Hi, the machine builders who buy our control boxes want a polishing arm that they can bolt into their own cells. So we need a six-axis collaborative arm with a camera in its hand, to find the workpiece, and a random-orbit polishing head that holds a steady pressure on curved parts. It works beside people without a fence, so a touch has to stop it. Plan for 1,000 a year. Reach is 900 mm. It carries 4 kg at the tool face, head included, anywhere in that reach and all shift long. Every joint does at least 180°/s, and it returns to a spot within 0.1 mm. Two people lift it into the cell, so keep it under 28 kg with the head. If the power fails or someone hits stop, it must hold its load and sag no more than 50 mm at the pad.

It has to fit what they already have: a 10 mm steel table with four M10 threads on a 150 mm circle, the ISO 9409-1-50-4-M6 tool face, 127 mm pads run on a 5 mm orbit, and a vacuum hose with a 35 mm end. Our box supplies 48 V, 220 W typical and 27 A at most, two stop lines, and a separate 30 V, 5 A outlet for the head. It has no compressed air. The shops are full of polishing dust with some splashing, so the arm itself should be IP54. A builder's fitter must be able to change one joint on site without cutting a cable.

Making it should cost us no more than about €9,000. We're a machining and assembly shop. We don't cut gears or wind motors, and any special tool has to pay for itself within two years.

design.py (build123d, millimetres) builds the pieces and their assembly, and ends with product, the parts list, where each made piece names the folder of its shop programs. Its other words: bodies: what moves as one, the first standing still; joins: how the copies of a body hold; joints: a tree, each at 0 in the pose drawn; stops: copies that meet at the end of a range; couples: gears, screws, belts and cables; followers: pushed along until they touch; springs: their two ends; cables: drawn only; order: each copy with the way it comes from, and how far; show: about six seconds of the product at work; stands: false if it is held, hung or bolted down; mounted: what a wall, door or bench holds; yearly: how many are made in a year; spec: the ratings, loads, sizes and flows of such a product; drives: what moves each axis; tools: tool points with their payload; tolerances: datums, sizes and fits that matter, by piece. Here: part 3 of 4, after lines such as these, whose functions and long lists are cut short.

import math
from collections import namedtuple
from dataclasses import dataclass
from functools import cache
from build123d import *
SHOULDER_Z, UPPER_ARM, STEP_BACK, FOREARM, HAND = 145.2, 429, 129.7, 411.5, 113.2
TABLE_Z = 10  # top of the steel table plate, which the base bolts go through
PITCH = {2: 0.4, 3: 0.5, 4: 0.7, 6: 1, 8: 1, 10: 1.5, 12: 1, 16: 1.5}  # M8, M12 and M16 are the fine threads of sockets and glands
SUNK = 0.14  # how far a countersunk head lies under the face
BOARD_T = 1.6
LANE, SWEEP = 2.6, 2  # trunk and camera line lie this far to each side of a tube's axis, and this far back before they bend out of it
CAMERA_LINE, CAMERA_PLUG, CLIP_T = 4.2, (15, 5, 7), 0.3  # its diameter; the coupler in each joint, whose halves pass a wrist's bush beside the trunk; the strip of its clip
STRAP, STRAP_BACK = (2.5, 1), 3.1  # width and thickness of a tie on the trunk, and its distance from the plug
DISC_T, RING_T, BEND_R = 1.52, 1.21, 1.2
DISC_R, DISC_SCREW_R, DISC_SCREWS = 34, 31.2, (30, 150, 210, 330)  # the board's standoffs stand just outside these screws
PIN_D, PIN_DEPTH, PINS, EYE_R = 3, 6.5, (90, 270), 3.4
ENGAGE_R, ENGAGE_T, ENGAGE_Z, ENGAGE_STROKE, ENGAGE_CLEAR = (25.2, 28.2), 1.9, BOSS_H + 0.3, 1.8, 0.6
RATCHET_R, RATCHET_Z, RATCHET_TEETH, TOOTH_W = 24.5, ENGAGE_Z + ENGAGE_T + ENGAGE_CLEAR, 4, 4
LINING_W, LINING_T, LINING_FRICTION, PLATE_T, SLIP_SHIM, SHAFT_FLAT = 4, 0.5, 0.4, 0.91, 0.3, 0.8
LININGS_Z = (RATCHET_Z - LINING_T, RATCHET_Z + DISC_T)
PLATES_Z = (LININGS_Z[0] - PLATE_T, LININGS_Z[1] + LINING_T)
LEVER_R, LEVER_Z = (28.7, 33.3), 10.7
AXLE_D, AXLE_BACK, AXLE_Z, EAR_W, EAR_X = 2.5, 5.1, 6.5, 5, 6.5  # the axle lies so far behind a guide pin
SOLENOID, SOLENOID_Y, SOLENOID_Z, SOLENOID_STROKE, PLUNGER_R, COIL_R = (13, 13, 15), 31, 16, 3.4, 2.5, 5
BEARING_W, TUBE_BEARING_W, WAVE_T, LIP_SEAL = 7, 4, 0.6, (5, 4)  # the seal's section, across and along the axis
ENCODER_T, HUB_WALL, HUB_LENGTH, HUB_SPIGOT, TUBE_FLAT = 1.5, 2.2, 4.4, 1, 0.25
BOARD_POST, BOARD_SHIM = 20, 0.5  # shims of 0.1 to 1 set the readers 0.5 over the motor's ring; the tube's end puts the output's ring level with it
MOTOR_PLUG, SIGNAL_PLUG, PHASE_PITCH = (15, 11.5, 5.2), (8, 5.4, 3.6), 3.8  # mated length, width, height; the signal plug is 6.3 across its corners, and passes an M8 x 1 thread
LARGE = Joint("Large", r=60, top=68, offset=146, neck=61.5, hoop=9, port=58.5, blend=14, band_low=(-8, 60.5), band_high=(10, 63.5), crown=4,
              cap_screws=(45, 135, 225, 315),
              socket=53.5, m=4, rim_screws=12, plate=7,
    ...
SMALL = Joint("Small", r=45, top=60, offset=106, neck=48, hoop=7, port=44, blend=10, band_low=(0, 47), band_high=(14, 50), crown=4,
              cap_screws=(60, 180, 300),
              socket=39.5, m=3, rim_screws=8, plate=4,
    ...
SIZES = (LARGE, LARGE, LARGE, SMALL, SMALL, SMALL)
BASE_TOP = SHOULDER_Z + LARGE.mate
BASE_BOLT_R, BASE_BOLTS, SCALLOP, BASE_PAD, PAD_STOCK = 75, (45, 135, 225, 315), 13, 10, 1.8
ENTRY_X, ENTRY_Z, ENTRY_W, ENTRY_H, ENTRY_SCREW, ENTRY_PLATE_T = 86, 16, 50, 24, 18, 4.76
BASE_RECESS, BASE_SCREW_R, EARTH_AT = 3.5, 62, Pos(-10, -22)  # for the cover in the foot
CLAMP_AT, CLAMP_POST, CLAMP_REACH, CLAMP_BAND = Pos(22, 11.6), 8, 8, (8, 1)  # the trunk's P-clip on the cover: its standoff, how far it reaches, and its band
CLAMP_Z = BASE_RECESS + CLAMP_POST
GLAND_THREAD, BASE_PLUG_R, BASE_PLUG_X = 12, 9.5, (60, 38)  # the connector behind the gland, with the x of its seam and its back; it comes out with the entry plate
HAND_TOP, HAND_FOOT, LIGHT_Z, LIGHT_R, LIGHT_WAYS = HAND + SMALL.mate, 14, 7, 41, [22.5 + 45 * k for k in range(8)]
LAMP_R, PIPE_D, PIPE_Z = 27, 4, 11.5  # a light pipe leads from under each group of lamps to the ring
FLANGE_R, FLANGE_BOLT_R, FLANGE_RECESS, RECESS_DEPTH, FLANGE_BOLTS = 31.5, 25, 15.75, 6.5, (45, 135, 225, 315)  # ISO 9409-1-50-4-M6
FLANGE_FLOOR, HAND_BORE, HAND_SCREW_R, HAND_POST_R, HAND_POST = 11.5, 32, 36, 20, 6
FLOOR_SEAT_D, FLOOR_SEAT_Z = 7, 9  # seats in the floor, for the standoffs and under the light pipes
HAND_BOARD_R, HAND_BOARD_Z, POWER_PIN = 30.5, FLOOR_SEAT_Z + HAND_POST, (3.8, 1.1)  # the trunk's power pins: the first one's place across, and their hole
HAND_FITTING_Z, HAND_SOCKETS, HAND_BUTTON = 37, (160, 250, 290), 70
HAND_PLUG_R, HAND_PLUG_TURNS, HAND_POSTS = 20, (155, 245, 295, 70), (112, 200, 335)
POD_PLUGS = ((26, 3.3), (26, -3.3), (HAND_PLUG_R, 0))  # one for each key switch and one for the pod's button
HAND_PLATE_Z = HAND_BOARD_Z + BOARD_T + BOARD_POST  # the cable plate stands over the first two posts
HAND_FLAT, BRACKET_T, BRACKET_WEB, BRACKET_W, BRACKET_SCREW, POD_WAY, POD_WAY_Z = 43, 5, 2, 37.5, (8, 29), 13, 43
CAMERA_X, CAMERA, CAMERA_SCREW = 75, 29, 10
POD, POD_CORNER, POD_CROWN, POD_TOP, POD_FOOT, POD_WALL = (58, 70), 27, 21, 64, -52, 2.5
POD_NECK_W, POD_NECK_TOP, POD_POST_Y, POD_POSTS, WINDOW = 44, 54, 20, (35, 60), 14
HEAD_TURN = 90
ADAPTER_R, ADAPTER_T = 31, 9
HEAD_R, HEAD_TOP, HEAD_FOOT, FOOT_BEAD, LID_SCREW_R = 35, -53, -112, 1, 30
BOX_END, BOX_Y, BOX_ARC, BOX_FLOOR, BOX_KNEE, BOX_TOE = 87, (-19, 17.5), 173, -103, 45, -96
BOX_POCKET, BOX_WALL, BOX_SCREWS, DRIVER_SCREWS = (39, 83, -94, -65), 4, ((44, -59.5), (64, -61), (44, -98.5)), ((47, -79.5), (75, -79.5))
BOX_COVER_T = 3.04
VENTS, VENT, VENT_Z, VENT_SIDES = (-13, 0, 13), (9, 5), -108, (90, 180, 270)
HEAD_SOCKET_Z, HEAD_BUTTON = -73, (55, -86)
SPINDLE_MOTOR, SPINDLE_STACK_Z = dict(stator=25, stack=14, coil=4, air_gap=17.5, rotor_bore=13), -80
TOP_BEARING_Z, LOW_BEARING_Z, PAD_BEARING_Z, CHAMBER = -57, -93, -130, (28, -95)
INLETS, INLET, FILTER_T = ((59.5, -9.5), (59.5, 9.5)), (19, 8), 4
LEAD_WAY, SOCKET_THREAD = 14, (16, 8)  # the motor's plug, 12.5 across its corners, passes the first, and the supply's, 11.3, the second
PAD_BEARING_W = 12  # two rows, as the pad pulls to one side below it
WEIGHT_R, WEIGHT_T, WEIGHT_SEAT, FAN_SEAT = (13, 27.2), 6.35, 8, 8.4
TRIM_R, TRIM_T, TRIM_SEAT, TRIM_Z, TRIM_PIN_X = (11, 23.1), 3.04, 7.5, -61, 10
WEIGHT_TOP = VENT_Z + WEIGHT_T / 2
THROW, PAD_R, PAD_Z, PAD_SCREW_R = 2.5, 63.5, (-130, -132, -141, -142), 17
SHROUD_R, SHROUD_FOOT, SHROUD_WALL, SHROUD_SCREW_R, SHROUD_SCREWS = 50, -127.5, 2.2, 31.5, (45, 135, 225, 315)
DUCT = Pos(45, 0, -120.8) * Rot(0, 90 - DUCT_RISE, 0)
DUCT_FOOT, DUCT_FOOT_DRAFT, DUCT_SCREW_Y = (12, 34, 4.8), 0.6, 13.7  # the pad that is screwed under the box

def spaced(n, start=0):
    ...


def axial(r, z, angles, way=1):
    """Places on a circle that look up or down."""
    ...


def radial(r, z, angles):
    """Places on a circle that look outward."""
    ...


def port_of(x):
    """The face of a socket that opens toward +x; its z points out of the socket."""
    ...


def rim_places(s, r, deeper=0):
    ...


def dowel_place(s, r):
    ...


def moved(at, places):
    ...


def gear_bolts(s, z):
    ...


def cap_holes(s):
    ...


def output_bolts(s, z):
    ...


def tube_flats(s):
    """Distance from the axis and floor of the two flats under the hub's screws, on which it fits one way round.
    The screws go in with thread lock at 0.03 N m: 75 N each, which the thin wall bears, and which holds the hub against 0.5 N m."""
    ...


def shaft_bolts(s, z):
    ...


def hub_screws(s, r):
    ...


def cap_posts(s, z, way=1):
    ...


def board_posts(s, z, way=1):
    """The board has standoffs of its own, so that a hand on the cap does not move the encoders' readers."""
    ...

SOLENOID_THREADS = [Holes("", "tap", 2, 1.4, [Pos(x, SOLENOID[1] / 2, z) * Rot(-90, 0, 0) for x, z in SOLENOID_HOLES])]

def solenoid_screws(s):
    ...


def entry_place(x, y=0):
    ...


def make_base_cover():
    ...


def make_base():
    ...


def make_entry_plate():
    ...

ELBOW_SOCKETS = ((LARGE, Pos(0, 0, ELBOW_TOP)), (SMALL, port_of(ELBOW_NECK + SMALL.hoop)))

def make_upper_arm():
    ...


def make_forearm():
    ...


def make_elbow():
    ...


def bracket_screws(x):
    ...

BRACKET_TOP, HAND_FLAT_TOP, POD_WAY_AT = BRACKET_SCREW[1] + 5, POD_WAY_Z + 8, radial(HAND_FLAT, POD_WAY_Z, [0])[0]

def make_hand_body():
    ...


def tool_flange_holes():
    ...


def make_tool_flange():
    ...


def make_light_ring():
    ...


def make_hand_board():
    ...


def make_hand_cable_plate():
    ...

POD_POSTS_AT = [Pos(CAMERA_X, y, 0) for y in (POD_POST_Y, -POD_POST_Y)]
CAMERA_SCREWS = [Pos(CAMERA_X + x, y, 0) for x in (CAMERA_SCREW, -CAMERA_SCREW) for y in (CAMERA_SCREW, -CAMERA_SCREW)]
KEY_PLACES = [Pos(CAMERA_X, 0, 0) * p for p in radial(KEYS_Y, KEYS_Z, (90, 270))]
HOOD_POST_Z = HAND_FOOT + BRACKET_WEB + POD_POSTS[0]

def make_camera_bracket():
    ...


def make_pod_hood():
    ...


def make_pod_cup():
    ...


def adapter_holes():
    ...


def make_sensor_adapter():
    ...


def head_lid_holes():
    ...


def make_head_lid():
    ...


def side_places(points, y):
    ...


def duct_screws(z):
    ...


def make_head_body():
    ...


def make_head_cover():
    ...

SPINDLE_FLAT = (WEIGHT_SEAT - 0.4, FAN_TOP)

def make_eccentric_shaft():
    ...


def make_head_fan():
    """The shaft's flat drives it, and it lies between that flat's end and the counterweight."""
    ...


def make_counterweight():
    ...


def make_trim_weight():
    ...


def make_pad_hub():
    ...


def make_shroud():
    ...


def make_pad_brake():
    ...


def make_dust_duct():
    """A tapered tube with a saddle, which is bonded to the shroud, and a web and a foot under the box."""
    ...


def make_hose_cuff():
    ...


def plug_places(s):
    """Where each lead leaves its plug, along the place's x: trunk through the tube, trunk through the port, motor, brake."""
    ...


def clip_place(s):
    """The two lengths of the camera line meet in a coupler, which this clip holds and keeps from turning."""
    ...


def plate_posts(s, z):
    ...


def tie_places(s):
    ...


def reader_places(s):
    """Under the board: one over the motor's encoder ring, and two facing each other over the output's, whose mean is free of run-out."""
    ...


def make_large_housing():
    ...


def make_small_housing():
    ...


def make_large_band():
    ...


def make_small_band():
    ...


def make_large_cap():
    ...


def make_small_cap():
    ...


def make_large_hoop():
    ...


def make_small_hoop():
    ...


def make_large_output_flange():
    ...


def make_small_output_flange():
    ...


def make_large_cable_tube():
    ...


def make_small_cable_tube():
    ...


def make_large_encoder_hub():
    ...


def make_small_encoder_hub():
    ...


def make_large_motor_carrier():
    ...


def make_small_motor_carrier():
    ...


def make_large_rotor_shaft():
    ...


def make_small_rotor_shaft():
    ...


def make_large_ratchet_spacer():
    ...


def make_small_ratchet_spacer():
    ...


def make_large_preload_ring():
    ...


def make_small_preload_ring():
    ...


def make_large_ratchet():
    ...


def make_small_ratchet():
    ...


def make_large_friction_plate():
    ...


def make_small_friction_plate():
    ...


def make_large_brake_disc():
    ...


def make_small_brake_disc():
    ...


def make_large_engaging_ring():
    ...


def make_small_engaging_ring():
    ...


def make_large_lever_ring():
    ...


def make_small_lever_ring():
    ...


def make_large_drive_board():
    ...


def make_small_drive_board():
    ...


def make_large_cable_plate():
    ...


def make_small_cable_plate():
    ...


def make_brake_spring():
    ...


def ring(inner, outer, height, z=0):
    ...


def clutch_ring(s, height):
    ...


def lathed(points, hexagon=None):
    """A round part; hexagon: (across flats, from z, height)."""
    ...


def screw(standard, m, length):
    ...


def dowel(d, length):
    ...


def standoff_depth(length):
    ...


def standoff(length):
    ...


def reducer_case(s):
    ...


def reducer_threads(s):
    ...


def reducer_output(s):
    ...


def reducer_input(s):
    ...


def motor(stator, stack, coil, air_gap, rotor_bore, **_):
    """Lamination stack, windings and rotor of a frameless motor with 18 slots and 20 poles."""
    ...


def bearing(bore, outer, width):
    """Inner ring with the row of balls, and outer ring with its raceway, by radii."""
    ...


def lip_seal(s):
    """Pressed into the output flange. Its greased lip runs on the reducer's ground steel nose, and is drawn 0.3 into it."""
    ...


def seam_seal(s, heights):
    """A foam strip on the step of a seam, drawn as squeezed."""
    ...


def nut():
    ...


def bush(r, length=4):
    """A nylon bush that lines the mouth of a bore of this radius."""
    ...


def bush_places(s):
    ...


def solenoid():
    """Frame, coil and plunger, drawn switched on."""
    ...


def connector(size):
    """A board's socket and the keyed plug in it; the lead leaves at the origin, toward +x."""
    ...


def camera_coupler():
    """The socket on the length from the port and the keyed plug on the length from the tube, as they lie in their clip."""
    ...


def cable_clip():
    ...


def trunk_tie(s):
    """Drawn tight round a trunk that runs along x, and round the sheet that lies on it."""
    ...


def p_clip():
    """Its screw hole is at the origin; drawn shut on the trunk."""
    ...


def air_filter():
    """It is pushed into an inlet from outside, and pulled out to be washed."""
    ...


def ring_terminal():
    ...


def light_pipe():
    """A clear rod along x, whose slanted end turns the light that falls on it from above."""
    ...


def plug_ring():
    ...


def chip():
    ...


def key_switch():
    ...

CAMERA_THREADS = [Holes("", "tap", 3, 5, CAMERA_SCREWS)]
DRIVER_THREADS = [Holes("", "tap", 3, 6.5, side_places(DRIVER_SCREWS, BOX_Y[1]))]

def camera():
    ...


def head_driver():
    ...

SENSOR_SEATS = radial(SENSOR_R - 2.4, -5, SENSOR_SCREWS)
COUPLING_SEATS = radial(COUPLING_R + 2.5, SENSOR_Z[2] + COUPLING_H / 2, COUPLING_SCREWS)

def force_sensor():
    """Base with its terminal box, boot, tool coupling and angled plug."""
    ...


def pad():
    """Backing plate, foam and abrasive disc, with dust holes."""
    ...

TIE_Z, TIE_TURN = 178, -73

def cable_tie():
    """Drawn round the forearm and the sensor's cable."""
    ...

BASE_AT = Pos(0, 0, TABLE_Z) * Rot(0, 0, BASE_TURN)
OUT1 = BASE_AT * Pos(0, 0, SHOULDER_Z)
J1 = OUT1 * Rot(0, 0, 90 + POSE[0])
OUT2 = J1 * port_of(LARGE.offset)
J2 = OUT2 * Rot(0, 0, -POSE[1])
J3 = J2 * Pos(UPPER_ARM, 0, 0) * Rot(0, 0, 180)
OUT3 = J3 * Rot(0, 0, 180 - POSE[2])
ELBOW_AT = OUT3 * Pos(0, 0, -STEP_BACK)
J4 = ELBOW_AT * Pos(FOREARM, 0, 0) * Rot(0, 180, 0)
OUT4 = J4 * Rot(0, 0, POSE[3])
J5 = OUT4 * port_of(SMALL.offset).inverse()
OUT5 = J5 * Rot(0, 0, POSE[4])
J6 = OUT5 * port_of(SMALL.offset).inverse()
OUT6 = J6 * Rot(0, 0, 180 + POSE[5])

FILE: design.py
HAND_AT = OUT6 * Pos(0, 0, -HAND)
HEAD_AT = HAND_AT * Rot(0, 0, HEAD_TURN)
SPINDLE_AT = HEAD_AT * Rot(0, 0, -90)  # the counterweight's screw faces a vent
PAD_AT = SPINDLE_AT * Pos(THROW, 0, 0)
CASES, OUTPUTS = (J1, J2, J3, J4, J5, J6), (OUT1, OUT2, OUT3, OUT4, OUT5, OUT6)
SOCKETS = {LARGE: [BASE_AT * Pos(0, 0, BASE_TOP), *(j * port_of(LARGE.face) for j in CASES[:3]), ELBOW_AT * ELBOW_SOCKETS[0][1]],
           SMALL: [ELBOW_AT * ELBOW_SOCKETS[1][1], *(j * port_of(SMALL.face) for j in CASES[3:]), HAND_AT * Pos(0, 0, HAND_TOP)]}
SILVER_HOOPS, GREY_HOOPS = {LARGE: (0, 1, 4), SMALL: (2, 3, 4)}, {LARGE: (2, 3), SMALL: (0, 1)}
TIE_AT = SOCKETS[SMALL][0] * Pos(0, 0, TIE_Z) * Rot(0, 0, TIE_TURN)
HAND_FITTINGS = radial(SMALL.r - 1, HAND_FITTING_Z, (*HAND_SOCKETS, HAND_BUTTON))
HAND_TRUNK_AT = Pos(0, LANE, HAND_BOARD_Z + BOARD_T)
HAND_TIE_AT = Pos(0, LANE, HAND_PLATE_Z - BEND_R - STRAP[0] / 2) * Rot(0, -90, 0)
HAND_PLUGS_AT = [*axial(HAND_PLUG_R, HAND_BOARD_Z + BOARD_T, HAND_PLUG_TURNS), *(Pos(x, y, HAND_BOARD_Z + BOARD_T) for x, y in POD_PLUGS)]
HEAD_SOCKET_AT = radial(BOX_END, HEAD_SOCKET_Z, [0])[0]
HEAD_BUTTON_AT = side_places([HEAD_BUTTON], BOX_Y[0])[0]
DRIVER_FACE = Pos(0, BOX_Y[1] - 9, 0) * Rot(90, 0, 0)
DRIVER_PLUGS_AT = moved(DRIVER_FACE, [Pos(50, -73.5) * Rot(0, 0, 180), Pos(62, -85.7), Pos(44.3, HEAD_BUTTON[1])])  # motor, supply and button

# Screws in metal go in with thread locker. Base cover, entry plate, head cover and the pod's saddle are bedded in liquid gasket
SCREWS = {"Large rim screw": ("DIN965", 4, 10), "Small rim screw": ("DIN965", 3, 8), "Large reducer screw": ("ISO4762", 4, 18), "Small reducer screw": ("ISO4762", 3, 16),
          "Large output screw": ("ISO4762", 4, 12), "Small output screw": ("ISO4762", 3, 8), "Large shaft screw": ("ISO4762", 3, 55), "Small shaft screw": ("ISO4762", 3, 40),
          "Brake screw": ("ISO7380", 3, 6), "Solenoid screw": ("ISO4762", 2, 3), "Cap screw": ("ISO7380", 3, 5), "Base bolt": ("ISO4762", 10, BASE_PAD + TABLE_Z), "Entry screw": ("ISO7380", 3, 10),
          "Flange screw": ("ISO4762", 3, 16), "Camera screw": ("ISO4762", 3, 6), "Bracket screw": ("ISO4762", 4, 10), "Pod screw": ("ISO4762", 3, 6), "Tool screw": ("ISO4762", 6, 10),
          "Sensor screw": ("ISO7380", 4, 8), "Lid screw": ("ISO10642", 3, 10), "Cover screw": ("ISO10642", 3, 8), "Shroud screw": ("ISO7380", 3, 8), "Pad screw": ("ISO7380", 4, 8),
          "Crank screw": ("ISO7380", 4, 8), "Weight screw": ("ISO4026", 4, 5), "Duct screw": ("ISO7380", 3, 8), "Base cover screw": ("ISO7380", 3, 6),
          "Board screw": ("ISO7380", 3, 6), "Encoder screw": ("ISO4026", 2, 2), "Earth screw": ("ISO7380", 3, 6), "Plate screw": ("ISO7380", 3, 5), "Clamp screw": ("ISO7380", 3, 6)}
DOWELS = {"Large rim dowel": (4, 10), "Small rim dowel": (3, 8), "Guide pin": (PIN_D, 16), "Lever axle": (AXLE_D, 16), "Tool pin": (6, 16), "Trim pin": (3, 8)}


def on(frame, part, places=(Location(),)):
    return [frame * p * part for p in places]


def modules(s, part, places=(Location(),), frames=CASES):
    """Copies in the three joints of one size."""
    return [copy for frame, size in zip(frames, SIZES) if size is s for copy in on(frame, part, places)]


def everywhere(part, places):
    """Copies in all six joints; places is a function of the size."""
    return [*modules(LARGE, part, places(LARGE)), *modules(SMALL, part, places(SMALL))]


def lift(z, steps=(0,)):
    return [Pos(0, 0, z + step) for step in steps]


def solenoid_place(s):
    return [Pos(0, SOLENOID_Y + s.brake, s.deck + SOLENOID_Z)]


def upright(size):
    """Stands a connector on its back."""
    return Pos(size[2] / 2, 0, size[0]) * Rot(0, -90, 0)


if __name__ == "__main__":
    L, S = LARGE, SMALL
    bolt = {name: screw(*size) for name, size in SCREWS.items()}
    pin = {name: dowel(*size) for name, size in DOWELS.items()}
    motors = {s: motor(**vars(s)) for s in (L, S)}
    bearings = {s: bearing(s.journal, s.bearing, BEARING_W) for s in (L, S)}
    tube_bearings = {s: bearing(s.tube, s.tube_bearing, TUBE_BEARING_W) for s in (L, S)}
    hoops = {L: make_large_hoop(), S: make_small_hoop()}
    frame, coil, plunger = solenoid()
    trunk, wrist, phases, signal = (connector(size) for size in (L.plug, S.plug, MOTOR_PLUG, SIGNAL_PLUG))
    sensor, layers, spindle_motor = force_sensor(), pad(), motor(**SPINDLE_MOTOR)
    top_bearing, low_bearing, pad_bearing = bearing(6, 12, 6), bearing(8.5, 15, 7), bearing(5, 13, PAD_BEARING_W)
    button = lathed([(0, -9), (4, -9), (4, 0), (6, 0), (6, 0.8), (5, 1.5), (3.6, 1.5), (3.6, 0.8), (3.3, 0.8), (3.3, 1.9), (0, 2.1)])
    tool_socket = lathed([(0, -9), (4, -9), (4, 0), (5, 0), (5, 4), (3, 4), (3, 2.5), (0, 2.5)], (10.5, 0, 2.5))
    tool_plug = lathed([(0, 2.5), (3, 2.5), (3, 4), (4.8, 4), (4.8, 12), (4.2, 12), (4.2, 22), (2.5, 28), (0, 28)])
    coupler, (neck, reach) = camera_coupler(), SOCKET_THREAD
    head_socket = lathed([(0, -reach), (neck / 2, -reach), (neck / 2, 3), (6, 3), (6, 14), (0, 14)], (18, 0, 3))
    dust_cap = lathed([(0, 2.5), (3.1, 2.5), (3.1, 4), (4, 4), (4, 7), (0, 7.5)], (10.5, 4, 2.5))
    head_plug = lathed([(0, 23), (7, 23), (7, 42), (5.5, 45), (5, 56), (0, 56)])
    gland = lathed([(4.6, -GLAND_THREAD), (8, -GLAND_THREAD), (8, 0), (10.5, 0), (10.5, 4), (8.5, 4), (8.5, 7), (10, 7), (10, 16), (7.5, 21), (6, 36), (4.6, 36)])
    seam, back = (x - ENTRY_X for x in BASE_PLUG_X)
    base_socket = lathed([(8, 0), (BASE_PLUG_R, 0), (BASE_PLUG_R, seam), (7.5, seam), (7.5, seam + 8), (0, seam + 8), (0, -9), (8, -9)])
    base_plug = lathed([(0, seam + 8), (7, seam + 8), (7.5, seam + 7.5), (7.5, seam), (BASE_PLUG_R, seam), (BASE_PLUG_R, back + 8), (7.5, back + 6), (7, back), (0, back)])
    shelf = HAND_AT * Pos(0, 0, HAND_FOOT)
    assembly = Compound(children=[
        BASE_AT * make_base(),  # Base-1
        *on(BASE_AT, bolt["Base bolt"], axial(BASE_BOLT_R, BASE_PAD, BASE_BOLTS)),  # Base bolt
        BASE_AT * Pos(0, 0, BASE_RECESS - DISC_T) * make_base_cover(),  # Base cover-1
        *on(BASE_AT, bolt["Base cover screw"], axial(BASE_SCREW_R, BASE_RECESS - DISC_T, BASE_BOLTS, -1)),  # Base cover screw
        BASE_AT * entry_place(ENTRY_X) * make_entry_plate(),  # Entry plate-1
        *on(BASE_AT, bolt["Entry screw"], [entry_place(ENTRY_X + ENTRY_PLATE_T, y) for y in (-ENTRY_SCREW, ENTRY_SCREW)]),  # Entry screw
        BASE_AT * entry_place(ENTRY_X + ENTRY_PLATE_T) * gland,  # Cable gland-1
        BASE_AT * entry_place(ENTRY_X) * base_socket,  # Base socket-1
        BASE_AT * entry_place(ENTRY_X) * base_plug,  # Base plug-1
        BASE_AT * EARTH_AT * Pos(0, 0, BASE_RECESS - DISC_T) * Rot(180, 0, 0) * bolt["Earth screw"],  # Earth screw-1
        BASE_AT * EARTH_AT * Pos(0, 0, BASE_RECESS) * ring_terminal(),  # Earth tag-1
        BASE_AT * EARTH_AT * Pos(0, 0, BASE_RECESS + 0.8) * nut(),  # Earth nut-1

        BASE_AT * CLAMP_AT * Pos(0, 0, BASE_RECESS - DISC_T) * Rot(180, 0, 0) * bolt["Clamp screw"],  # Clamp screw-1
        BASE_AT * CLAMP_AT * Pos(0, 0, CLAMP_Z) * Rot(180, 0, 0) * standoff(CLAMP_POST),  # Clamp standoff-1
        BASE_AT * CLAMP_AT * Pos(0, 0, CLAMP_Z) * p_clip(),  # Trunk clamp-1
        BASE_AT * CLAMP_AT * Pos(0, 0, CLAMP_Z + 2 * CLAMP_BAND[1]) * nut(),  # Clamp nut-1
        SOCKETS[L][2] * make_upper_arm(),  # Upper arm-1
        ELBOW_AT * make_elbow(),  # Elbow-1
        SOCKETS[S][0] * make_forearm(),  # Forearm-1
        TIE_AT * cable_tie(),  # Cable tie-1
        *[SOCKETS[L][k] * hoops[L] for k in SILVER_HOOPS[L]],  # Large joint hoop
        *[SOCKETS[L][k] * hoops[L] for k in GREY_HOOPS[L]],  # Large link hoop
        *[c for at in SOCKETS[L] for c in on(at, bolt["Large rim screw"], rim_places(L, L.hoop_seat))],  # Large rim screw
        *[c for at in SOCKETS[L] for c in on(at, pin["Large rim dowel"], dowel_place(L, L.socket - 1.5 * L.m - 0.2))],  # Large rim dowel
        *modules(L, make_large_housing()),  # Large housing
        *modules(L, make_large_band()),  # Large band
        *modules(L, make_large_cap()),  # Large cap
        *modules(L, seam_seal(L, L.band_low)),  # Large band seal
        *modules(L, seam_seal(L, L.band_high)),  # Large cap seal
        *modules(L, make_large_output_flange(), frames=OUTPUTS),  # Large output flange
        *modules(L, make_large_cable_tube()),  # Large cable tube
        *modules(L, bush(L.tube_bore), bush_places(L), OUTPUTS),  # Large cable bush
        *modules(L, lip_seal(L), lift(L.mate + 1), OUTPUTS),  # Large lip seal
        *modules(L, bolt["Large output screw"], output_bolts(L, L.mate - L.hoop), OUTPUTS),  # Large output screw
        *modules(L, reducer_output(L), frames=OUTPUTS),  # Large reducer output
        *modules(L, reducer_case(L)),  # Large reducer case
        *modules(L, reducer_input(L)),  # Large wave generator
        *modules(L, bolt["Large reducer screw"], gear_bolts(L, L.seat - L.gear_flange_t)),  # Large reducer screw
        *modules(L, make_large_motor_carrier()),  # Large motor carrier
        *modules(L, motors[L][0], lift(L.stack_z)),  # Large stator
        *modules(L, motors[L][1], lift(L.stack_z)),  # Large windings
        *modules(L, motors[L][2], lift(L.stack_z)),  # Large rotor
        *modules(L, make_large_rotor_shaft()),  # Large rotor shaft
        *modules(L, bearings[L][0], lift(L.ceiling)),  # Large bearing inner
        *modules(L, bearings[L][1], lift(L.ceiling)),  # Large bearing outer
        *modules(L, tube_bearings[L][0], lift(L.tube_bearing_z)),  # Large tube bearing inner
        *modules(L, tube_bearings[L][1], lift(L.tube_bearing_z)),  # Large tube bearing outer
        *modules(L, ring(L.bearing - 3, L.bearing - 0.2, WAVE_T), lift(L.ceiling + BEARING_W)),  # Large wave washer
        *modules(L, make_large_ratchet_spacer()),  # Large ratchet spacer
        *modules(L, make_large_ratchet(), lift(L.deck + RATCHET_Z)),  # Large ratchet
        *modules(L, make_large_friction_plate(), lift(L.deck, PLATES_Z)),  # Large friction plate
        *modules(L, clutch_ring(L, LINING_T), lift(L.deck, LININGS_Z)),  # Large friction lining
        *modules(L, clutch_ring(L, L.shaft_end - SLIP_SHIM - L.deck - PLATES_Z[1] - PLATE_T), lift(L.deck + PLATES_Z[1] + PLATE_T)),  # Large friction spring
        *modules(L, clutch_ring(L, SLIP_SHIM), lift(L.shaft_end - SLIP_SHIM)),  # Large slip shim
        *modules(L, make_large_preload_ring()),  # Large preload ring
        *modules(L, bolt["Large shaft screw"], shaft_bolts(L, L.shaft_end + L.web)),  # Large shaft screw
        *modules(L, make_large_brake_disc(), lift(L.deck)),  # Large brake disc
        *modules(L, make_large_engaging_ring(), lift(L.deck + ENGAGE_Z)),  # Large engaging ring
        *modules(L, make_large_lever_ring(), lift(L.deck + LEVER_Z)),  # Large lever ring
        *modules(L, ring(L.journal + 2, L.journal + 7, ENCODER_T), lift(L.encoder_z)),  # Large motor encoder
        *modules(L, make_large_encoder_hub()),  # Large encoder hub
        *modules(L, ring(L.tube + HUB_SPIGOT, L.tube + 7, ENCODER_T), lift(L.encoder_z)),  # Large output encoder
        *modules(L, make_large_drive_board(), lift(L.board_z)),  # Large drive board
        *modules(L, standoff(L.cap_post), cap_posts(L, L.deck + DISC_T)),  # Large cap standoff
        *modules(L, standoff(L.plate_post), plate_posts(L, L.board_top)),  # Large plate standoff
        *modules(L, make_large_cable_plate(), lift(L.board_top + L.plate_post)),  # Large cable plate
        *modules(L, trunk_tie(L), tie_places(L)),  # Large trunk tie
        *[SOCKETS[S][k] * hoops[S] for k in SILVER_HOOPS[S]],  # Small joint hoop
        *[SOCKETS[S][k] * hoops[S] for k in GREY_HOOPS[S]],  # Small link hoop
        *[c for at in SOCKETS[S] for c in on(at, bolt["Small rim screw"], rim_places(S, S.hoop_seat))],  # Small rim screw
        *[c for at in SOCKETS[S] for c in on(at, pin["Small rim dowel"], dowel_place(S, S.socket - 1.5 * S.m - 0.2))],  # Small rim dowel
        *modules(S, make_small_housing()),  # Small housing
        *modules(S, make_small_band()),  # Small band
        *modules(S, make_small_cap()),  # Small cap
        *modules(S, seam_seal(S, S.band_low)),  # Small band seal
        *modules(S, seam_seal(S, S.band_high)),  # Small cap seal
        *modules(S, make_small_output_flange(), frames=OUTPUTS),  # Small output flange
        *modules(S, make_small_cable_tube()),  # Small cable tube
        *modules(S, bush(S.tube_bore), bush_places(S), OUTPUTS),  # Small cable bush
        *modules(S, lip_seal(S), lift(S.mate + 1), OUTPUTS),  # Small lip seal
        *modules(S, bolt["Small output screw"], output_bolts(S, S.mate - S.hoop), OUTPUTS),  # Small output screw
        *modules(S, reducer_output(S), frames=OUTPUTS),  # Small reducer output
        *modules(S, reducer_case(S)),  # Small reducer case
        *modules(S, reducer_input(S)),  # Small wave generator
        *modules(S, bolt["Small reducer screw"], gear_bolts(S, S.seat - S.gear_flange_t)),  # Small reducer screw
        *modules(S, make_small_motor_carrier()),  # Small motor carrier
        *modules(S, motors[S][0], lift(S.stack_z)),  # Small stator
        *modules(S, motors[S][1], lift(S.stack_z)),  # Small windings
        *modules(S, motors[S][2], lift(S.stack_z)),  # Small rotor
        *modules(S, make_small_rotor_shaft()),  # Small rotor shaft
        *modules(S, bearings[S][0], lift(S.ceiling)),  # Small bearing inner
        *modules(S, bearings[S][1], lift(S.ceiling)),  # Small bearing outer
        *modules(S, tube_bearings[S][0], lift(S.tube_bearing_z)),  # Small tube bearing inner
        *modules(S, tube_bearings[S][1], lift(S.tube_bearing_z)),  # Small tube bearing outer
        *modules(S, ring(S.bearing - 3, S.bearing - 0.2, WAVE_T), lift(S.ceiling + BEARING_W)),  # Small wave washer
        *modules(S, make_small_ratchet_spacer()),  # Small ratchet spacer
        *modules(S, make_small_ratchet(), lift(S.deck + RATCHET_Z)),  # Small ratchet
        *modules(S, make_small_friction_plate(), lift(S.deck, PLATES_Z)),  # Small friction plate
        *modules(S, clutch_ring(S, LINING_T), lift(S.deck, LININGS_Z)),  # Small friction lining
        *modules(S, clutch_ring(S, S.shaft_end - SLIP_SHIM - S.deck - PLATES_Z[1] - PLATE_T), lift(S.deck + PLATES_Z[1] + PLATE_T)),  # Small friction spring
        *modules(S, clutch_ring(S, SLIP_SHIM), lift(S.shaft_end - SLIP_SHIM)),  # Small slip shim
        *modules(S, make_small_preload_ring()),  # Small preload ring
        *modules(S, bolt["Small shaft screw"], shaft_bolts(S, S.shaft_end + S.web)),  # Small shaft screw
        *modules(S, make_small_brake_disc(), lift(S.deck)),  # Small brake disc
        *modules(S, make_small_engaging_ring(), lift(S.deck + ENGAGE_Z)),  # Small engaging ring
        *modules(S, make_small_lever_ring(), lift(S.deck + LEVER_Z)),  # Small lever ring
        *modules(S, ring(S.journal + 2, S.journal + 7, ENCODER_T), lift(S.encoder_z)),  # Small motor encoder
        *modules(S, make_small_encoder_hub()),  # Small encoder hub
        *modules(S, ring(S.tube + HUB_SPIGOT, S.tube + 7, ENCODER_T), lift(S.encoder_z)),  # Small output encoder
        *modules(S, make_small_drive_board(), lift(S.board_z)),  # Small drive board
        *modules(S, standoff(S.cap_post), cap_posts(S, S.deck + DISC_T)),  # Small cap standoff
        *modules(S, standoff(S.plate_post), plate_posts(S, S.board_top)),  # Small plate standoff
        *modules(S, make_small_cable_plate(), lift(S.board_top + S.plate_post)),  # Small cable plate
        *modules(S, trunk_tie(S), tie_places(S)), *on(HAND_AT * HAND_TIE_AT, trunk_tie(S)),  # Small trunk tie
        *everywhere(bolt["Brake screw"], lambda s: axial(DISC_SCREW_R + s.brake, s.deck + DISC_T, DISC_SCREWS)),  # Brake screw
        *everywhere(pin["Guide pin"], lambda s: axial(s.guide, s.deck - PIN_DEPTH, PINS)),  # Guide pin
        *everywhere(make_brake_spring(), lambda s: axial(s.guide, s.deck + DISC_T, PINS)),  # Brake spring
        *everywhere(pin["Lever axle"], lambda s: [Pos(-8, -s.axle, s.deck + AXLE_Z) * Rot(0, 90, 0)]),  # Lever axle
        *everywhere(frame, solenoid_place),  # Solenoid frame
        *everywhere(coil, solenoid_place),  # Solenoid coil
        *everywhere(plunger, solenoid_place),  # Solenoid plunger
        *everywhere(bolt["Solenoid screw"], lambda s: moved(Pos(0, 0, s.deck), solenoid_screws(s))),  # Solenoid screw
        *everywhere(standoff(BOARD_POST), lambda s: board_posts(s, s.deck + DISC_T)),  # Board standoff
        *everywhere(ring(1.55, 3, BOARD_SHIM), lambda s: board_posts(s, s.board_z - BOARD_SHIM)),  # Board shim
        *everywhere(bolt["Board screw"], lambda s: board_posts(s, s.board_top)[2:]),  # Board screw
        *everywhere(bolt["Plate screw"], lambda s: plate_posts(s, s.board_top + s.plate_post + DISC_T)),  # Plate screw
        *everywhere(bolt["Encoder screw"], lambda s: hub_screws(s, tube_flats(s)[0] + 2)),  # Encoder screw
        *everywhere(cable_clip(), clip_place),  # Cable clip
        *everywhere(coupler[0], clip_place),  # Camera line socket
        *everywhere(coupler[1], clip_place),  # Camera line plug
        *everywhere(nut(), lambda s: board_posts(s, s.deck, -1) + cap_posts(s, s.deck, -1)),  # Standoff nut
        *everywhere(chip(), reader_places),  # Encoder reader
        *modules(L, trunk[0], plug_places(L)[:2]),  # Large trunk socket
        *modules(L, trunk[1], plug_places(L)[:2]),  # Large trunk plug
        *modules(S, wrist[0], plug_places(S)[:2]), *on(HAND_AT * HAND_TRUNK_AT * upright(S.plug), wrist[0]), *on(HEAD_AT * DRIVER_PLUGS_AT[1], wrist[0]),  # Small trunk socket
        *modules(S, wrist[1], plug_places(S)[:2]), *on(HAND_AT * HAND_TRUNK_AT * upright(S.plug), wrist[1]), *on(HEAD_AT * DRIVER_PLUGS_AT[1], wrist[1]),  # Small trunk plug
        *everywhere(phases[0], lambda s: plug_places(s)[2:3]), *on(HEAD_AT * DRIVER_PLUGS_AT[0], phases[0]),  # Phase socket
        *everywhere(phases[1], lambda s: plug_places(s)[2:3]), *on(HEAD_AT * DRIVER_PLUGS_AT[0], phases[1]),  # Phase plug
        *everywhere(signal[0], lambda s: plug_places(s)[3:]), *on(HAND_AT, upright(SIGNAL_PLUG) * signal[0], HAND_PLUGS_AT), *on(HEAD_AT * DRIVER_PLUGS_AT[2] * upright(SIGNAL_PLUG), signal[0]),  # Signal socket
        *everywhere(signal[1], lambda s: plug_places(s)[3:]), *on(HAND_AT, upright(SIGNAL_PLUG) * signal[1], HAND_PLUGS_AT), *on(HEAD_AT * DRIVER_PLUGS_AT[2] * upright(SIGNAL_PLUG), signal[1]),  # Signal plug
        *everywhere(bolt["Cap screw"], lambda s: cap_holes(s)[0].places),  # Cap screw
        HAND_AT * make_hand_body(),  # Hand body-1
        HAND_AT * POD_WAY_AT * bush(POD_WAY / 2, 7),  # Hand cable bush-1
        HAND_AT * make_light_ring(),  # Light ring-1
        *on(HAND_AT, light_pipe(), axial(LAMP_R, PIPE_Z, LIGHT_WAYS)),  # Light pipe
        HAND_AT * make_tool_flange(),  # Tool flange-1
        *on(HAND_AT, bolt["Flange screw"], tool_flange_holes()[3].places),  # Flange screw
        *on(HAND_AT, standoff(HAND_POST), axial(HAND_POST_R, FLOOR_SEAT_Z, HAND_POSTS)),  # Hand standoff
        HAND_AT * Pos(0, 0, HAND_BOARD_Z) * make_hand_board(),  # Hand board-1
        *on(HAND_AT, standoff(BOARD_POST), axial(HAND_POST_R, HAND_BOARD_Z + BOARD_T, HAND_POSTS[:2])),  # Board standoff
        HAND_AT * Pos(0, 0, HAND_PLATE_Z) * make_hand_cable_plate(),  # Hand cable plate-1
        *on(HAND_AT, bolt["Plate screw"], axial(HAND_POST_R, HAND_PLATE_Z + DISC_T, HAND_POSTS[:2])),  # Plate screw
        *on(HAND_AT, bolt["Cap screw"], axial(HAND_POST_R, HAND_BOARD_Z + BOARD_T, HAND_POSTS[2:])),  # Hand board screw
        *on(HAND_AT, tool_socket, HAND_FITTINGS[:3]),  # Tool socket
        HAND_AT * HAND_FITTINGS[0] * tool_plug,  # Tool plug-1
        *on(HAND_AT, dust_cap, HAND_FITTINGS[1:3]),  # Dust cap
        *on(HAND_AT, button, [HAND_FITTINGS[3], Pos(CAMERA_X, 0, POD_TOP)]), *on(HEAD_AT * HEAD_BUTTON_AT, button),  # Button
        HAND_AT * Pos(CAMERA_X, 0, POD_TOP - POD_WALL - 2) * ring(4, 5.5, 2),  # Button nut-1
        shelf * make_camera_bracket(),  # Camera bracket-1
        *on(HAND_AT, bolt["Bracket screw"], bracket_screws(HAND_FLAT + BRACKET_T)),  # Bracket screw
        shelf * camera(),  # Camera-1
        *on(shelf * Pos(0, 0, BRACKET_WEB), bolt["Camera screw"], CAMERA_SCREWS),  # Camera screw
        *on(HAND_AT * Pos(0, 0, HOOD_POST_Z), Rot(180, 0, 30) * standoff(POD_POSTS[0]), POD_POSTS_AT),  # Hood standoff
        *on(shelf, Rot(180, 0, 30) * standoff(POD_POSTS[1]), POD_POSTS_AT),  # Cup standoff
        HAND_AT * make_pod_hood(),  # Pod hood-1
        HAND_AT * make_pod_cup(),  # Pod cup-1
        *on(shelf * Pos(0, 0, -POD_POSTS[1] - 2), Rot(180, 0, 0) * bolt["Pod screw"], POD_POSTS_AT),  # Pod screw
        HAND_AT * Pos(CAMERA_X, 0, POD_FOOT + 0.1) * ring(0, WINDOW, 1),  # Camera window-1
        *on(HAND_AT, key_switch(), KEY_PLACES),  # Key switch
        HEAD_AT * make_sensor_adapter(),  # Sensor adapter-1
        HEAD_AT * Pos(FLANGE_BOLT_R, 0, -ADAPTER_T) * pin["Tool pin"],  # Tool pin-1
        *on(HEAD_AT, bolt["Tool screw"], adapter_holes()[1].places),  # Tool screw
        HEAD_AT * sensor[0],  # Force sensor-1
        HEAD_AT * sensor[1],  # Sensor boot-1
        HEAD_AT * sensor[2],  # Tool coupling-1
        HEAD_AT * sensor[3],  # Sensor plug-1
        *on(HEAD_AT, bolt["Sensor screw"], SENSOR_SEATS + COUPLING_SEATS),  # Sensor screw
        HEAD_AT * make_head_lid(),  # Head lid-1
        *on(HEAD_AT * Pos(0, 0, -SUNK), bolt["Lid screw"], head_lid_holes()[0].places),  # Lid screw
        HEAD_AT * make_head_body(),  # Head body-1
        HEAD_AT * Pos(0, BOX_Y[1] + BOX_COVER_T, 0) * Rot(90, 0, 0) * make_head_cover(),  # Head cover-1
        *on(HEAD_AT, bolt["Cover screw"], side_places(BOX_SCREWS + DRIVER_SCREWS, BOX_Y[1] + BOX_COVER_T - SUNK)),  # Cover screw
        HEAD_AT * head_driver(),  # Head driver-1
        HEAD_AT * HEAD_SOCKET_AT * head_socket,  # Head socket-1
        HEAD_AT * HEAD_SOCKET_AT * plug_ring(),  # Head plug ring-1
        HEAD_AT * HEAD_SOCKET_AT * head_plug,  # Head plug-1
        HEAD_AT * Pos(0, 0, SPINDLE_STACK_Z) * spindle_motor[0],  # Head stator-1
        HEAD_AT * Pos(0, 0, SPINDLE_STACK_Z) * spindle_motor[1],  # Head windings-1
        HEAD_AT * Pos(0, 0, SPINDLE_STACK_Z) * spindle_motor[2],  # Head rotor-1
        SPINDLE_AT * make_eccentric_shaft(),  # Eccentric shaft-1
        HEAD_AT * Pos(0, 0, TOP_BEARING_Z) * top_bearing[0],  # Top bearing inner-1
        HEAD_AT * Pos(0, 0, TOP_BEARING_Z) * top_bearing[1],  # Top bearing outer-1
        HEAD_AT * Pos(0, 0, LOW_BEARING_Z + 7) * ring(8.6, 10.2, WAVE_T),  # Head wave washer-1
        HEAD_AT * Pos(0, 0, LOW_BEARING_Z) * low_bearing[0],  # Low bearing inner-1
        HEAD_AT * Pos(0, 0, LOW_BEARING_Z) * low_bearing[1],  # Low bearing outer-1
        SPINDLE_AT * Pos(0, 0, WEIGHT_TOP) * make_head_fan(),  # Head fan-1
        *on(HEAD_AT, air_filter(), [Pos(x, y, BOX_POCKET[2] - 0.5) for x, y in INLETS]),  # Air filter
        SPINDLE_AT * Pos(0, 0, WEIGHT_TOP - WEIGHT_T) * make_counterweight(),  # Counterweight-1
        SPINDLE_AT * Pos(0, 0, TRIM_Z) * Rot(0, 0, 180) * make_trim_weight(),  # Trim weight-1
        SPINDLE_AT * Pos(TRIM_PIN_X, 0, TRIM_Z - 5) * pin["Trim pin"],  # Trim pin-1
        *on(SPINDLE_AT, bolt["Weight screw"], radial(SPINDLE_FLAT[0] + 5, VENT_Z, [0])),  # Weight screw
        PAD_AT * Pos(0, 0, PAD_BEARING_Z) * pad_bearing[0],  # Pad bearing inner-1
        PAD_AT * Pos(0, 0, PAD_BEARING_Z) * pad_bearing[1],  # Pad bearing outer-1
        PAD_AT * Pos(0, 0, PAD_BEARING_Z - 1) * ring(2.15, 6, 1),  # Crank washer-1
        PAD_AT * Pos(0, 0, PAD_BEARING_Z - 1) * Rot(180, 0, 0) * bolt["Crank screw"],  # Crank screw-1
        PAD_AT * make_pad_hub(),  # Pad hub-1
        PAD_AT * layers[0],  # Pad plate-1
        PAD_AT * layers[1],  # Pad foam-1
        PAD_AT * layers[2],  # Abrasive disc-1
        *on(PAD_AT, bolt["Pad screw"], axial(PAD_SCREW_R, PAD_Z[1], spaced(4), -1)),  # Pad screw
        HEAD_AT * make_shroud(),  # Shroud-1
        HEAD_AT * make_pad_brake(),  # Pad brake-1
        *on(HEAD_AT, bolt["Shroud screw"], axial(SHROUD_SCREW_R, HEAD_FOOT - SHROUD_WALL, SHROUD_SCREWS, -1)),  # Shroud screw
        HEAD_AT * DUCT * make_dust_duct(),  # Dust duct-1
        *on(HEAD_AT, bolt["Duct screw"], duct_screws(DUCT_FOOT[2] - math.tan(math.radians(DUCT_FOOT_DRAFT)) * DUCT_SCREW_Y)),  # Duct screw
        HEAD_AT * make_hose_cuff(),  # Hose cuff-1
    ])


# ---------------------------------------------------------------- product
GREY, DARK, SILVER = "#66645e paint", "#54514d plastic", "#c4c5c8 paint"
LINKS = ("base", "shoulder", "upper arm", "forearm", "wrist 1", "wrist 2", "hand")
CASE_LINKS, OUTPUT_LINKS = (1, 2, 2, 3, 4, 5), (0, 1, 3, 4, 5, 6)
SOCKET_LINKS, OUTPUT_SOCKETS = {LARGE: (0, 1, 2, 2, 3), SMALL: (3, 3, 4, 5, 6)}, (0, 1, 4, 2, 3, 4)
SENSE = (1, -1, -1, 1, 1, 1)  # of each axis, along its module's z


def point(frame, x=0, y=0, z=0):
    return [round(v, 4) for v in (frame * Pos(x, y, z)).position]


def way(frame, x=0, y=0, z=1):
    return [round(v, 7) for v in ((frame * Pos(x, y, z)).position - frame.position).normalized()]


def copies(piece, n=1, k=0):
    """The k-th set of n copies."""
    return [f"{piece}-{k * n + i + 1}" for i in range(n)]


def firsts(*names):
    return [f"{name}-1" for name in names]


def made(name, material, finish, folder=None):
    return {name: {"folder": (folder or name).lower().replace(" ", "_"), "material": material, "finish": finish}}


def bought(name, material, finish, grams, threads=(), **more):
    return {"bought": name, "material": material, "finish": finish, "grams": grams, **({"threads": threads} if threads else {}), **more}


def tapped(patterns):
    return [{"male": False, "d": h.d, "pitch": PITCH[h.d], "from": point(p), "to": point(p, z=-h.depth)} for h in patterns if h.kind == "tap" for p in h.places]


def thread(male, d, z0, z1):
    return [{"male": male, "d": d, "pitch": PITCH[d], "from": [0, 0, z0], "to": [0, 0, z1]}]


def bought_standoff(length):
    return bought(f"male-female hexagon standoff M3 x {length} + 6, 5.5 across flats, brass", "brass", "nickel", round(0.22 * length, 1),
                  thread(True, 3, 0, -6) + thread(False, 3, length, length - standoff_depth(length)))


def bought_motor(prefix, name, grams):
    """A frameless motor is sold as two loose halves."""
    return {f"{prefix} stator": bought(name, "laminated silicon steel", "steel", grams[0]), f"{prefix} windings": bought(name, "copper, potted", "copper", grams[1]),
            f"{prefix} rotor": bought(name, "steel ring with neodymium magnets", "nickel", grams[2])}


def bought_screw(standard, m, length):
    if standard != "DIN965":
        return {"bought": f"{standard} M{m}x{length}"}
    return bought(f"countersunk screw DIN 965 M{m} x {length} with socket, class 10.9", "alloy steel", "zinc steel", round(0.007 * m * m * length, 1), thread(True, m, -m / 2 - 0.2, -length))


def joint_pieces(s, reducer, reducer_grams, motor_name, motor_grams, bearing_grams):
    n, ball = s.name, f"sealed thin section bearing {2 * s.journal:g} x {2 * s.bearing:g} x {BEARING_W}, radial, 2RS, clearance C4"
    slim = f"shielded thin section bearing {2 * s.tube:g} x {2 * s.tube_bearing:g} x {TUBE_BEARING_W}, series 67"
    return {**made(f"{n} housing", "aluminium A380", GREY), **made(f"{n} band", "ABS", SILVER), **made(f"{n} cap", "ABS", DARK),
            **made(f"{n} joint hoop", "rubber NBR", "#c9cacc plastic", f"{n} hoop"), **made(f"{n} link hoop", "rubber NBR", "#6c6a64 plastic", f"{n} hoop"),
            **made(f"{n} output flange", "aluminium 6061-T6", "aluminium"), **made(f"{n} cable tube", "aluminium 6061-T6", "aluminium"),
            **made(f"{n} motor carrier", "aluminium 6061-T6", "aluminium"), **made(f"{n} rotor shaft", "aluminium 7075-T6", "aluminium"),
            **made(f"{n} ratchet spacer", "brass C360", "brass"), **made(f"{n} preload ring", "aluminium 6061-T6", "aluminium"),
            **made(f"{n} ratchet", "spring steel", "blackened steel"), **made(f"{n} brake disc", "steel DC01", "zinc steel"), **made(f"{n} friction plate", "stainless steel 304", "stainless steel"),
            **made(f"{n} engaging ring", "spring steel", "blackened steel"), **made(f"{n} lever ring", "steel DC01", "zinc steel"), **made(f"{n} drive board", "FR4", "green"),
            **made(f"{n} encoder hub", "aluminium 6061-T6", "aluminium"), **made(f"{n} cable plate", "steel DC01", "zinc steel"),
            f"{n} trunk tie": bought(f"heat-stabilised nylon tie strap, {STRAP[0]} wide and 100 long", "PA66", "black plastic", 0.1, flexible=True),
            f"{n} reducer case": bought(reducer, "alloy steel", "grey steel", reducer_grams[0]),
            f"{n} reducer output": bought(reducer, "bearing steel", "bright steel", reducer_grams[1], tapped(reducer_threads(s)[0])),
            f"{n} wave generator": bought(reducer, "alloy steel", "bright steel", reducer_grams[2], tapped(reducer_threads(s)[1])),
            **bought_motor(n, motor_name, motor_grams),
            f"{n} bearing inner": bought(ball, "bearing steel", "steel", bearing_grams[0]), f"{n} bearing outer": bought(ball, "bearing steel", "steel", bearing_grams[1]),
            f"{n} wave washer": bought(f"wave washer for a {2 * s.bearing:g} mm bearing seat, free height 2", "spring steel", "blackened steel", 1.5, flexible=True),
            **{f"{n} tube bearing {half}": bought(slim, "bearing steel", "steel", round(0.26 * s.tube, 1)) for half in ("inner", "outer")},
            f"{n} friction spring": bought(f"wave spring washer, bore {2 * s.journal:g}, free height 2.5, {s.clamp} N", "spring steel", "blackened steel", 2, flexible=True),
            f"{n} friction lining": bought(f"dry friction lining {2 * s.journal:g} x {2 * s.lining:g} x {LINING_T}, coefficient {LINING_FRICTION}", "aramid fibre in phenolic resin", "#6b5a3c plastic", 0.5),
            f"{n} slip shim": bought(f"shim ring {2 * s.journal:g} x {2 * s.lining:g} x {SLIP_SHIM}, picked from 0.1 to 0.6 for a slip torque of {s.slip} N m", "steel", "steel", 1.2),
            f"{n} cable bush": bought(f"nylon cable bush for a {2 * s.tube_bore:.1f} mm bore", "PA6", "black plastic", 0.4),
            **{f"{n} {seam} seal": bought("self-adhesive closed-cell foam strip 1.5 x 1, cut to length", "foam", "black rubber", 0.2) for seam in ("band", "cap")},
            f"{n} lip seal": bought(f"springless rotary lip seal {2 * s.gear_body:g} x {2 * (s.gear_body + LIP_SEAL[0]):g} x {LIP_SEAL[1]}, NBR, greased", "rubber NBR", "black rubber", round(0.15 * s.gear_body)),
            f"{n} motor encoder": bought(f"axial magnetic encoder ring {2 * s.journal + 14:g}, 17 bit", "steel with bonded ferrite", "black", 7),
            f"{n} output encoder": bought(f"axial magnetic encoder ring {2 * s.tube + 14:.0f}, absolute 19 bit", "steel with bonded ferrite", "black", round(0.5 * s.tube)),
            f"{n} cap standoff": bought_standoff(s.cap_post), f"{n} plate standoff": bought_standoff(s.plate_post)}


SOLENOID_NAME = "push solenoid 13 ohm, class F, frame 15 x 13 x 13, coned plunger 5, stroke 3.4, without spring: at 20 C 2 N at full stroke on a 12 V pulse, 4 N held at 0.9 W"
SENSOR_NAME = "six-axis force sensor 200 N with tool coupling and angled plug, 24 V"
BASE_PLUG_NAME = "keyed push-pull hybrid {} 19 mm: 2 power poles of 30 A, earth, 4 signal poles and a screened USB insert"
PAD_NAME, HEAD_PLUG_NAME = "sanding pad 127 mm with dust holes", "moulded circular cable plug M12, straight, 30 V, 8 A"
pieces = {
    **made("Base", "aluminium A356", "#aeb0b8 paint"), **made("Base cover", "aluminium 5052-H32", "aluminium"), **made("Entry plate", "aluminium 5052-H32", "#6f747a paint"),
    **made("Upper arm", "aluminium A356", GREY), **made("Elbow", "aluminium A356", "#a9abb2 paint"), **made("Forearm", "aluminium A356", GREY),
    **joint_pieces(LARGE, "sealed high-torque strain wave reducer size 25 with crossed roller bearing, flange 115, bore 29, 100 to 1, 140 N m lasting", (1428, 420, 200),
                   "frameless torque motor 85 x 23, bore 51, 2.4 N m, 48 V winding for 3000 rpm", (291, 170, 191), (14, 26)),
    **joint_pieces(SMALL, "sealed strain wave reducer size 17 with crossed roller bearing, flange 84, bore 19, 100 to 1", (680, 200, 120),
                   "frameless torque motor 60 x 10, bore 33, 0.5 N m, 48 V, 4000 rpm", (68, 70, 54), (9, 17)),
    **made("Brake spring", "spring steel", "steel"),
    **{name: bought_screw(*size) for name, size in SCREWS.items()},
    **{name: {"bought": f"ISO2338 {d}x{length}"} for name, (d, length) in DOWELS.items() if name != "Guide pin"},
    "Guide pin": bought("hardened dowel pin 3 m6 x 16, steel, ISO 8734", "hardened steel, 60 HRC", "ground steel", 0.89),
    "Board shim": bought("shim ring 3 x 6 x 0.5, steel, DIN 988", "steel strip, cold rolled", "steel", 0.083),
    "Cable clip": bought(f"surface-mount spring clip for a {CAMERA_PLUG[1]} x {CAMERA_PLUG[2]} mm cable coupler", "phosphor bronze, tinned", "tin", 0.4, flexible=True),
    **{f"Camera line {half}": bought(f"keyed latching in-line {half}, screened, 4 poles for high-speed data and 1 A, moulded onto its micro-coaxial cores", "PA6", "black plastic", 0.6) for half in ("socket", "plug")},
    "Trunk clamp": bought("nylon loop clamp for 5 mm, band 8 x 1, for M3", "PA66", "white plastic", 0.4), "Clamp standoff": bought_standoff(CLAMP_POST), "Clamp nut": {"bought": "ISO4032 M3"},
    "Solenoid frame": bought(SOLENOID_NAME, "zinc steel", "zinc steel", 3, tapped(SOLENOID_THREADS)),
    "Solenoid coil": bought(SOLENOID_NAME, "copper wire", "black tape", 2), "Solenoid plunger": bought(SOLENOID_NAME, "nickel-plated steel", "steel", 0.8),

    "Board standoff": bought_standoff(BOARD_POST), "Hand standoff": bought_standoff(HAND_POST), "Standoff nut": {"bought": "ISO4032 M3"},
    "Hood standoff": bought_standoff(POD_POSTS[0]), "Cup standoff": bought_standoff(POD_POSTS[1]),
    "Encoder reader": bought("off-axis magnetic encoder chip, QFN 4 x 4, 3.3 V", "epoxy", "black plastic", 0.05),
    **{f"{kind} {half}": bought(f"keyed {name} {half}, {rating}", "PA6", finish, grams) for half in ("socket", "plug") for kind, name, rating, finish, grams in (
        ("Large trunk", "latching 2 + 4 pole power and signal", "with cord grip, 35 A", "black plastic", 2),
        ("Small trunk", "latching 2 + 4 pole power and signal", "with cord grip, 16 A, 25 A peak", "black plastic", 0.8),
        ("Phase", "latching three-pole power", "20 A, 30 A peak", "yellow plastic", 1.2),
        ("Signal", "four-pole wire-to-board", "2 A", "white plastic", 0.2))},
    "Cable gland": bought("cable gland M16 x 1.5 with bend relief, cable 5 to 10 mm, nylon, IP68", "PA6", "black plastic", 9, thread(True, 16, 0, -GLAND_THREAD)),
    "Base socket": bought(BASE_PLUG_NAME.format("socket"), "brass", "nickel", 22, thread(False, 16, 0, -9)), "Base plug": bought(BASE_PLUG_NAME.format("plug"), "brass", "nickel", 22),
    "Earth tag": bought("bare crimp ring terminal M3, 2.5 mm2", "copper, tinned", "tin", 0.6), "Earth nut": {"bought": "ISO4032 M3"},
    "Cable tie": bought("nylon tie strap, 4.8 wide and 300 long", "PA66", "black plastic", 2),
    **made("Hand body", "aluminium 6061-T6", "aluminium"), **made("Tool flange", "aluminium 6061-T6", "aluminium"), **made("Light ring", "PC", "#bfeccd plastic"),
    **made("Hand board", "FR4", "green"), **made("Hand cable plate", "steel DC01", "zinc steel"),
    **made("Camera bracket", "aluminium 6061-T6", "aluminium"), **made("Pod hood", "ABS", "#d3d1cc paint"), **made("Pod cup", "ABS", "#d3d1cc paint"),
    "Hand cable bush": bought(f"nylon cable bush for a {POD_WAY} mm bore", "PA6", "black plastic", 0.3),
    "Hand board screw": {"bought": "ISO7380 M3x5"},
    "Tool socket": bought("snap-in circular panel socket 8 mm, 4 pins, 30 V, 3 A", "brass", "black", 4, thread(True, 8, 0, -9)),
    "Tool plug": bought("push-in circular cable plug 8 mm, 4 pins, 30 V, 3 A", "PA6", "black plastic", 5),
    "Dust cap": bought("push-in dust cap for an 8 mm circular socket", "TPE", "black plastic", 0.4),
    "Light pipe": bought(f"right-angle light pipe {PIPE_D} x 16", "acrylic", "clear", 0.2),
    "Button": bought("miniature push button 8 mm, momentary, 24 V, 0.5 A", "stainless steel", "steel", 3, thread(True, 8, 0, -9)),
    "Button nut": bought("round panel nut M8 x 1", "brass", "nickel", 0.8, thread(False, 8, 0, 2)),
    "Key switch": bought("sealed two-key switch module, 24 V, 50 mA", "PC", "#8d8f93 plastic", 4),
    "Camera": bought("colour camera 5 megapixel with lens and ring light, USB, 5 V, 3 W", "aluminium", "black", 75, tapped(CAMERA_THREADS)),
    "Camera window": bought("glass window 28 x 1", "glass", "clear", 1.5),
    **made("Sensor adapter", "aluminium 6061-T6", "aluminium"), **made("Head lid", "aluminium 6061-T6", "aluminium"), **made("Head body", "aluminium 6061-T6", "aluminium"),
    **made("Head cover", "aluminium 5052-H32", "aluminium"), **made("Eccentric shaft", "steel C45", "blackened steel"), **made("Counterweight", "mild steel S235", "zinc steel"),
    **made("Pad hub", "aluminium 6061-T6", "aluminium"), **made("Shroud", "ABS", "#141414 plastic"), **made("Dust duct", "ABS", "#141414 plastic"),
    **made("Hose cuff", "rubber EPDM", "black rubber"), **made("Pad brake", "rubber NBR", "black rubber"), **made("Trim weight", "stainless steel 304", "stainless steel"),
    "Force sensor": bought(SENSOR_NAME, "aluminium", "aluminium", 130), "Sensor boot": bought(SENSOR_NAME, "aluminium", "black plastic", 70),
    "Tool coupling": bought(SENSOR_NAME, "aluminium", "aluminium", 140), "Sensor plug": bought(SENSOR_NAME, "PA6", "#4f7f86 plastic", 10),
    "Head driver": bought("potted brushless motor driver 30 V, 150 W, input capped at 5 A, with thermal cut-back", "aluminium", "black", 18, tapped(DRIVER_THREADS)),
    "Head socket": bought("circular panel connector M12 with pins and leads, M16 x 1.5 mounting thread, 30 V, 8 A", "brass", "nickel", 18,
                          thread(True, SOCKET_THREAD[0], 0, -SOCKET_THREAD[1]) + thread(True, 12, 3, 14)),
    "Head plug ring": bought(HEAD_PLUG_NAME, "brass", "nickel", 10, thread(False, 12, 7, 14)), "Head plug": bought(HEAD_PLUG_NAME, "PA6", "black plastic", 8),
    **bought_motor("Head", "frameless motor 50 x 14, bore 26, 30 V winding, 150 W at 10000 rpm", (69, 43, 49)),
    **{f"{place} bearing {half}": bought(f"sealed ball bearing {size}, light-contact seals, clearance C3", "bearing steel", "steel", grams)
       for place, size, masses in (("Top", "6901, 12 x 24 x 6", (4, 7)), ("Low", "6903, 17 x 30 x 7", (7, 11))) for half, grams in zip(("inner", "outer"), masses)},
    **{f"Pad bearing {half}": bought("sealed double-row angular contact bearing 3000, 10 x 26 x 12", "bearing steel", "steel", grams) for half, grams in (("inner", 10), ("outer", 17))},
    "Head wave washer": bought("wave washer for a 17 mm shaft, free height 1.5, 40 N", "spring steel", "blackened steel", 0.2, flexible=True),
    **made("Head fan", "PA6-GF30", "black plastic"), "Air filter": bought(f"open-cell filter foam, 30 pores an inch, {FILTER_T} thick, die-cut", "foam", "black rubber", 0.02),
    "Crank washer": bought("large washer ISO 7093 M4, 4.3 x 12 x 1", "steel", "zinc steel", 0.8),
    "Pad plate": bought(PAD_NAME, "PA6-GF30", "white plastic", 45), "Pad foam": bought(PAD_NAME, "foam", "#c22a35 plastic", 45),
    "Abrasive disc": bought("hook-and-loop abrasive disc 127 mm", "coated paper", "#e6d8d0 plastic", 7),
}

bodies = {link: [] for link in LINKS}
joins, joints, couples, drives, followers, stops, springs, order, closing = ([] for _ in range(9))


def put(names, frame=None, travel=40, z=1):
    return {"put": names, **({"from": way(frame, z=z), "travel": travel} if frame else {})}


def one_by_one(names, frame, places, travel=15):
    return [put([name], frame * place, travel) for name, place in zip(names, places)]


def hinge(name, parent, frame, sense=1, body=None, **more):
    return {"name": name, "type": "hinge", "on": parent, "moves": body or name, "at": point(frame), "axis": way(frame, z=sense), **more}
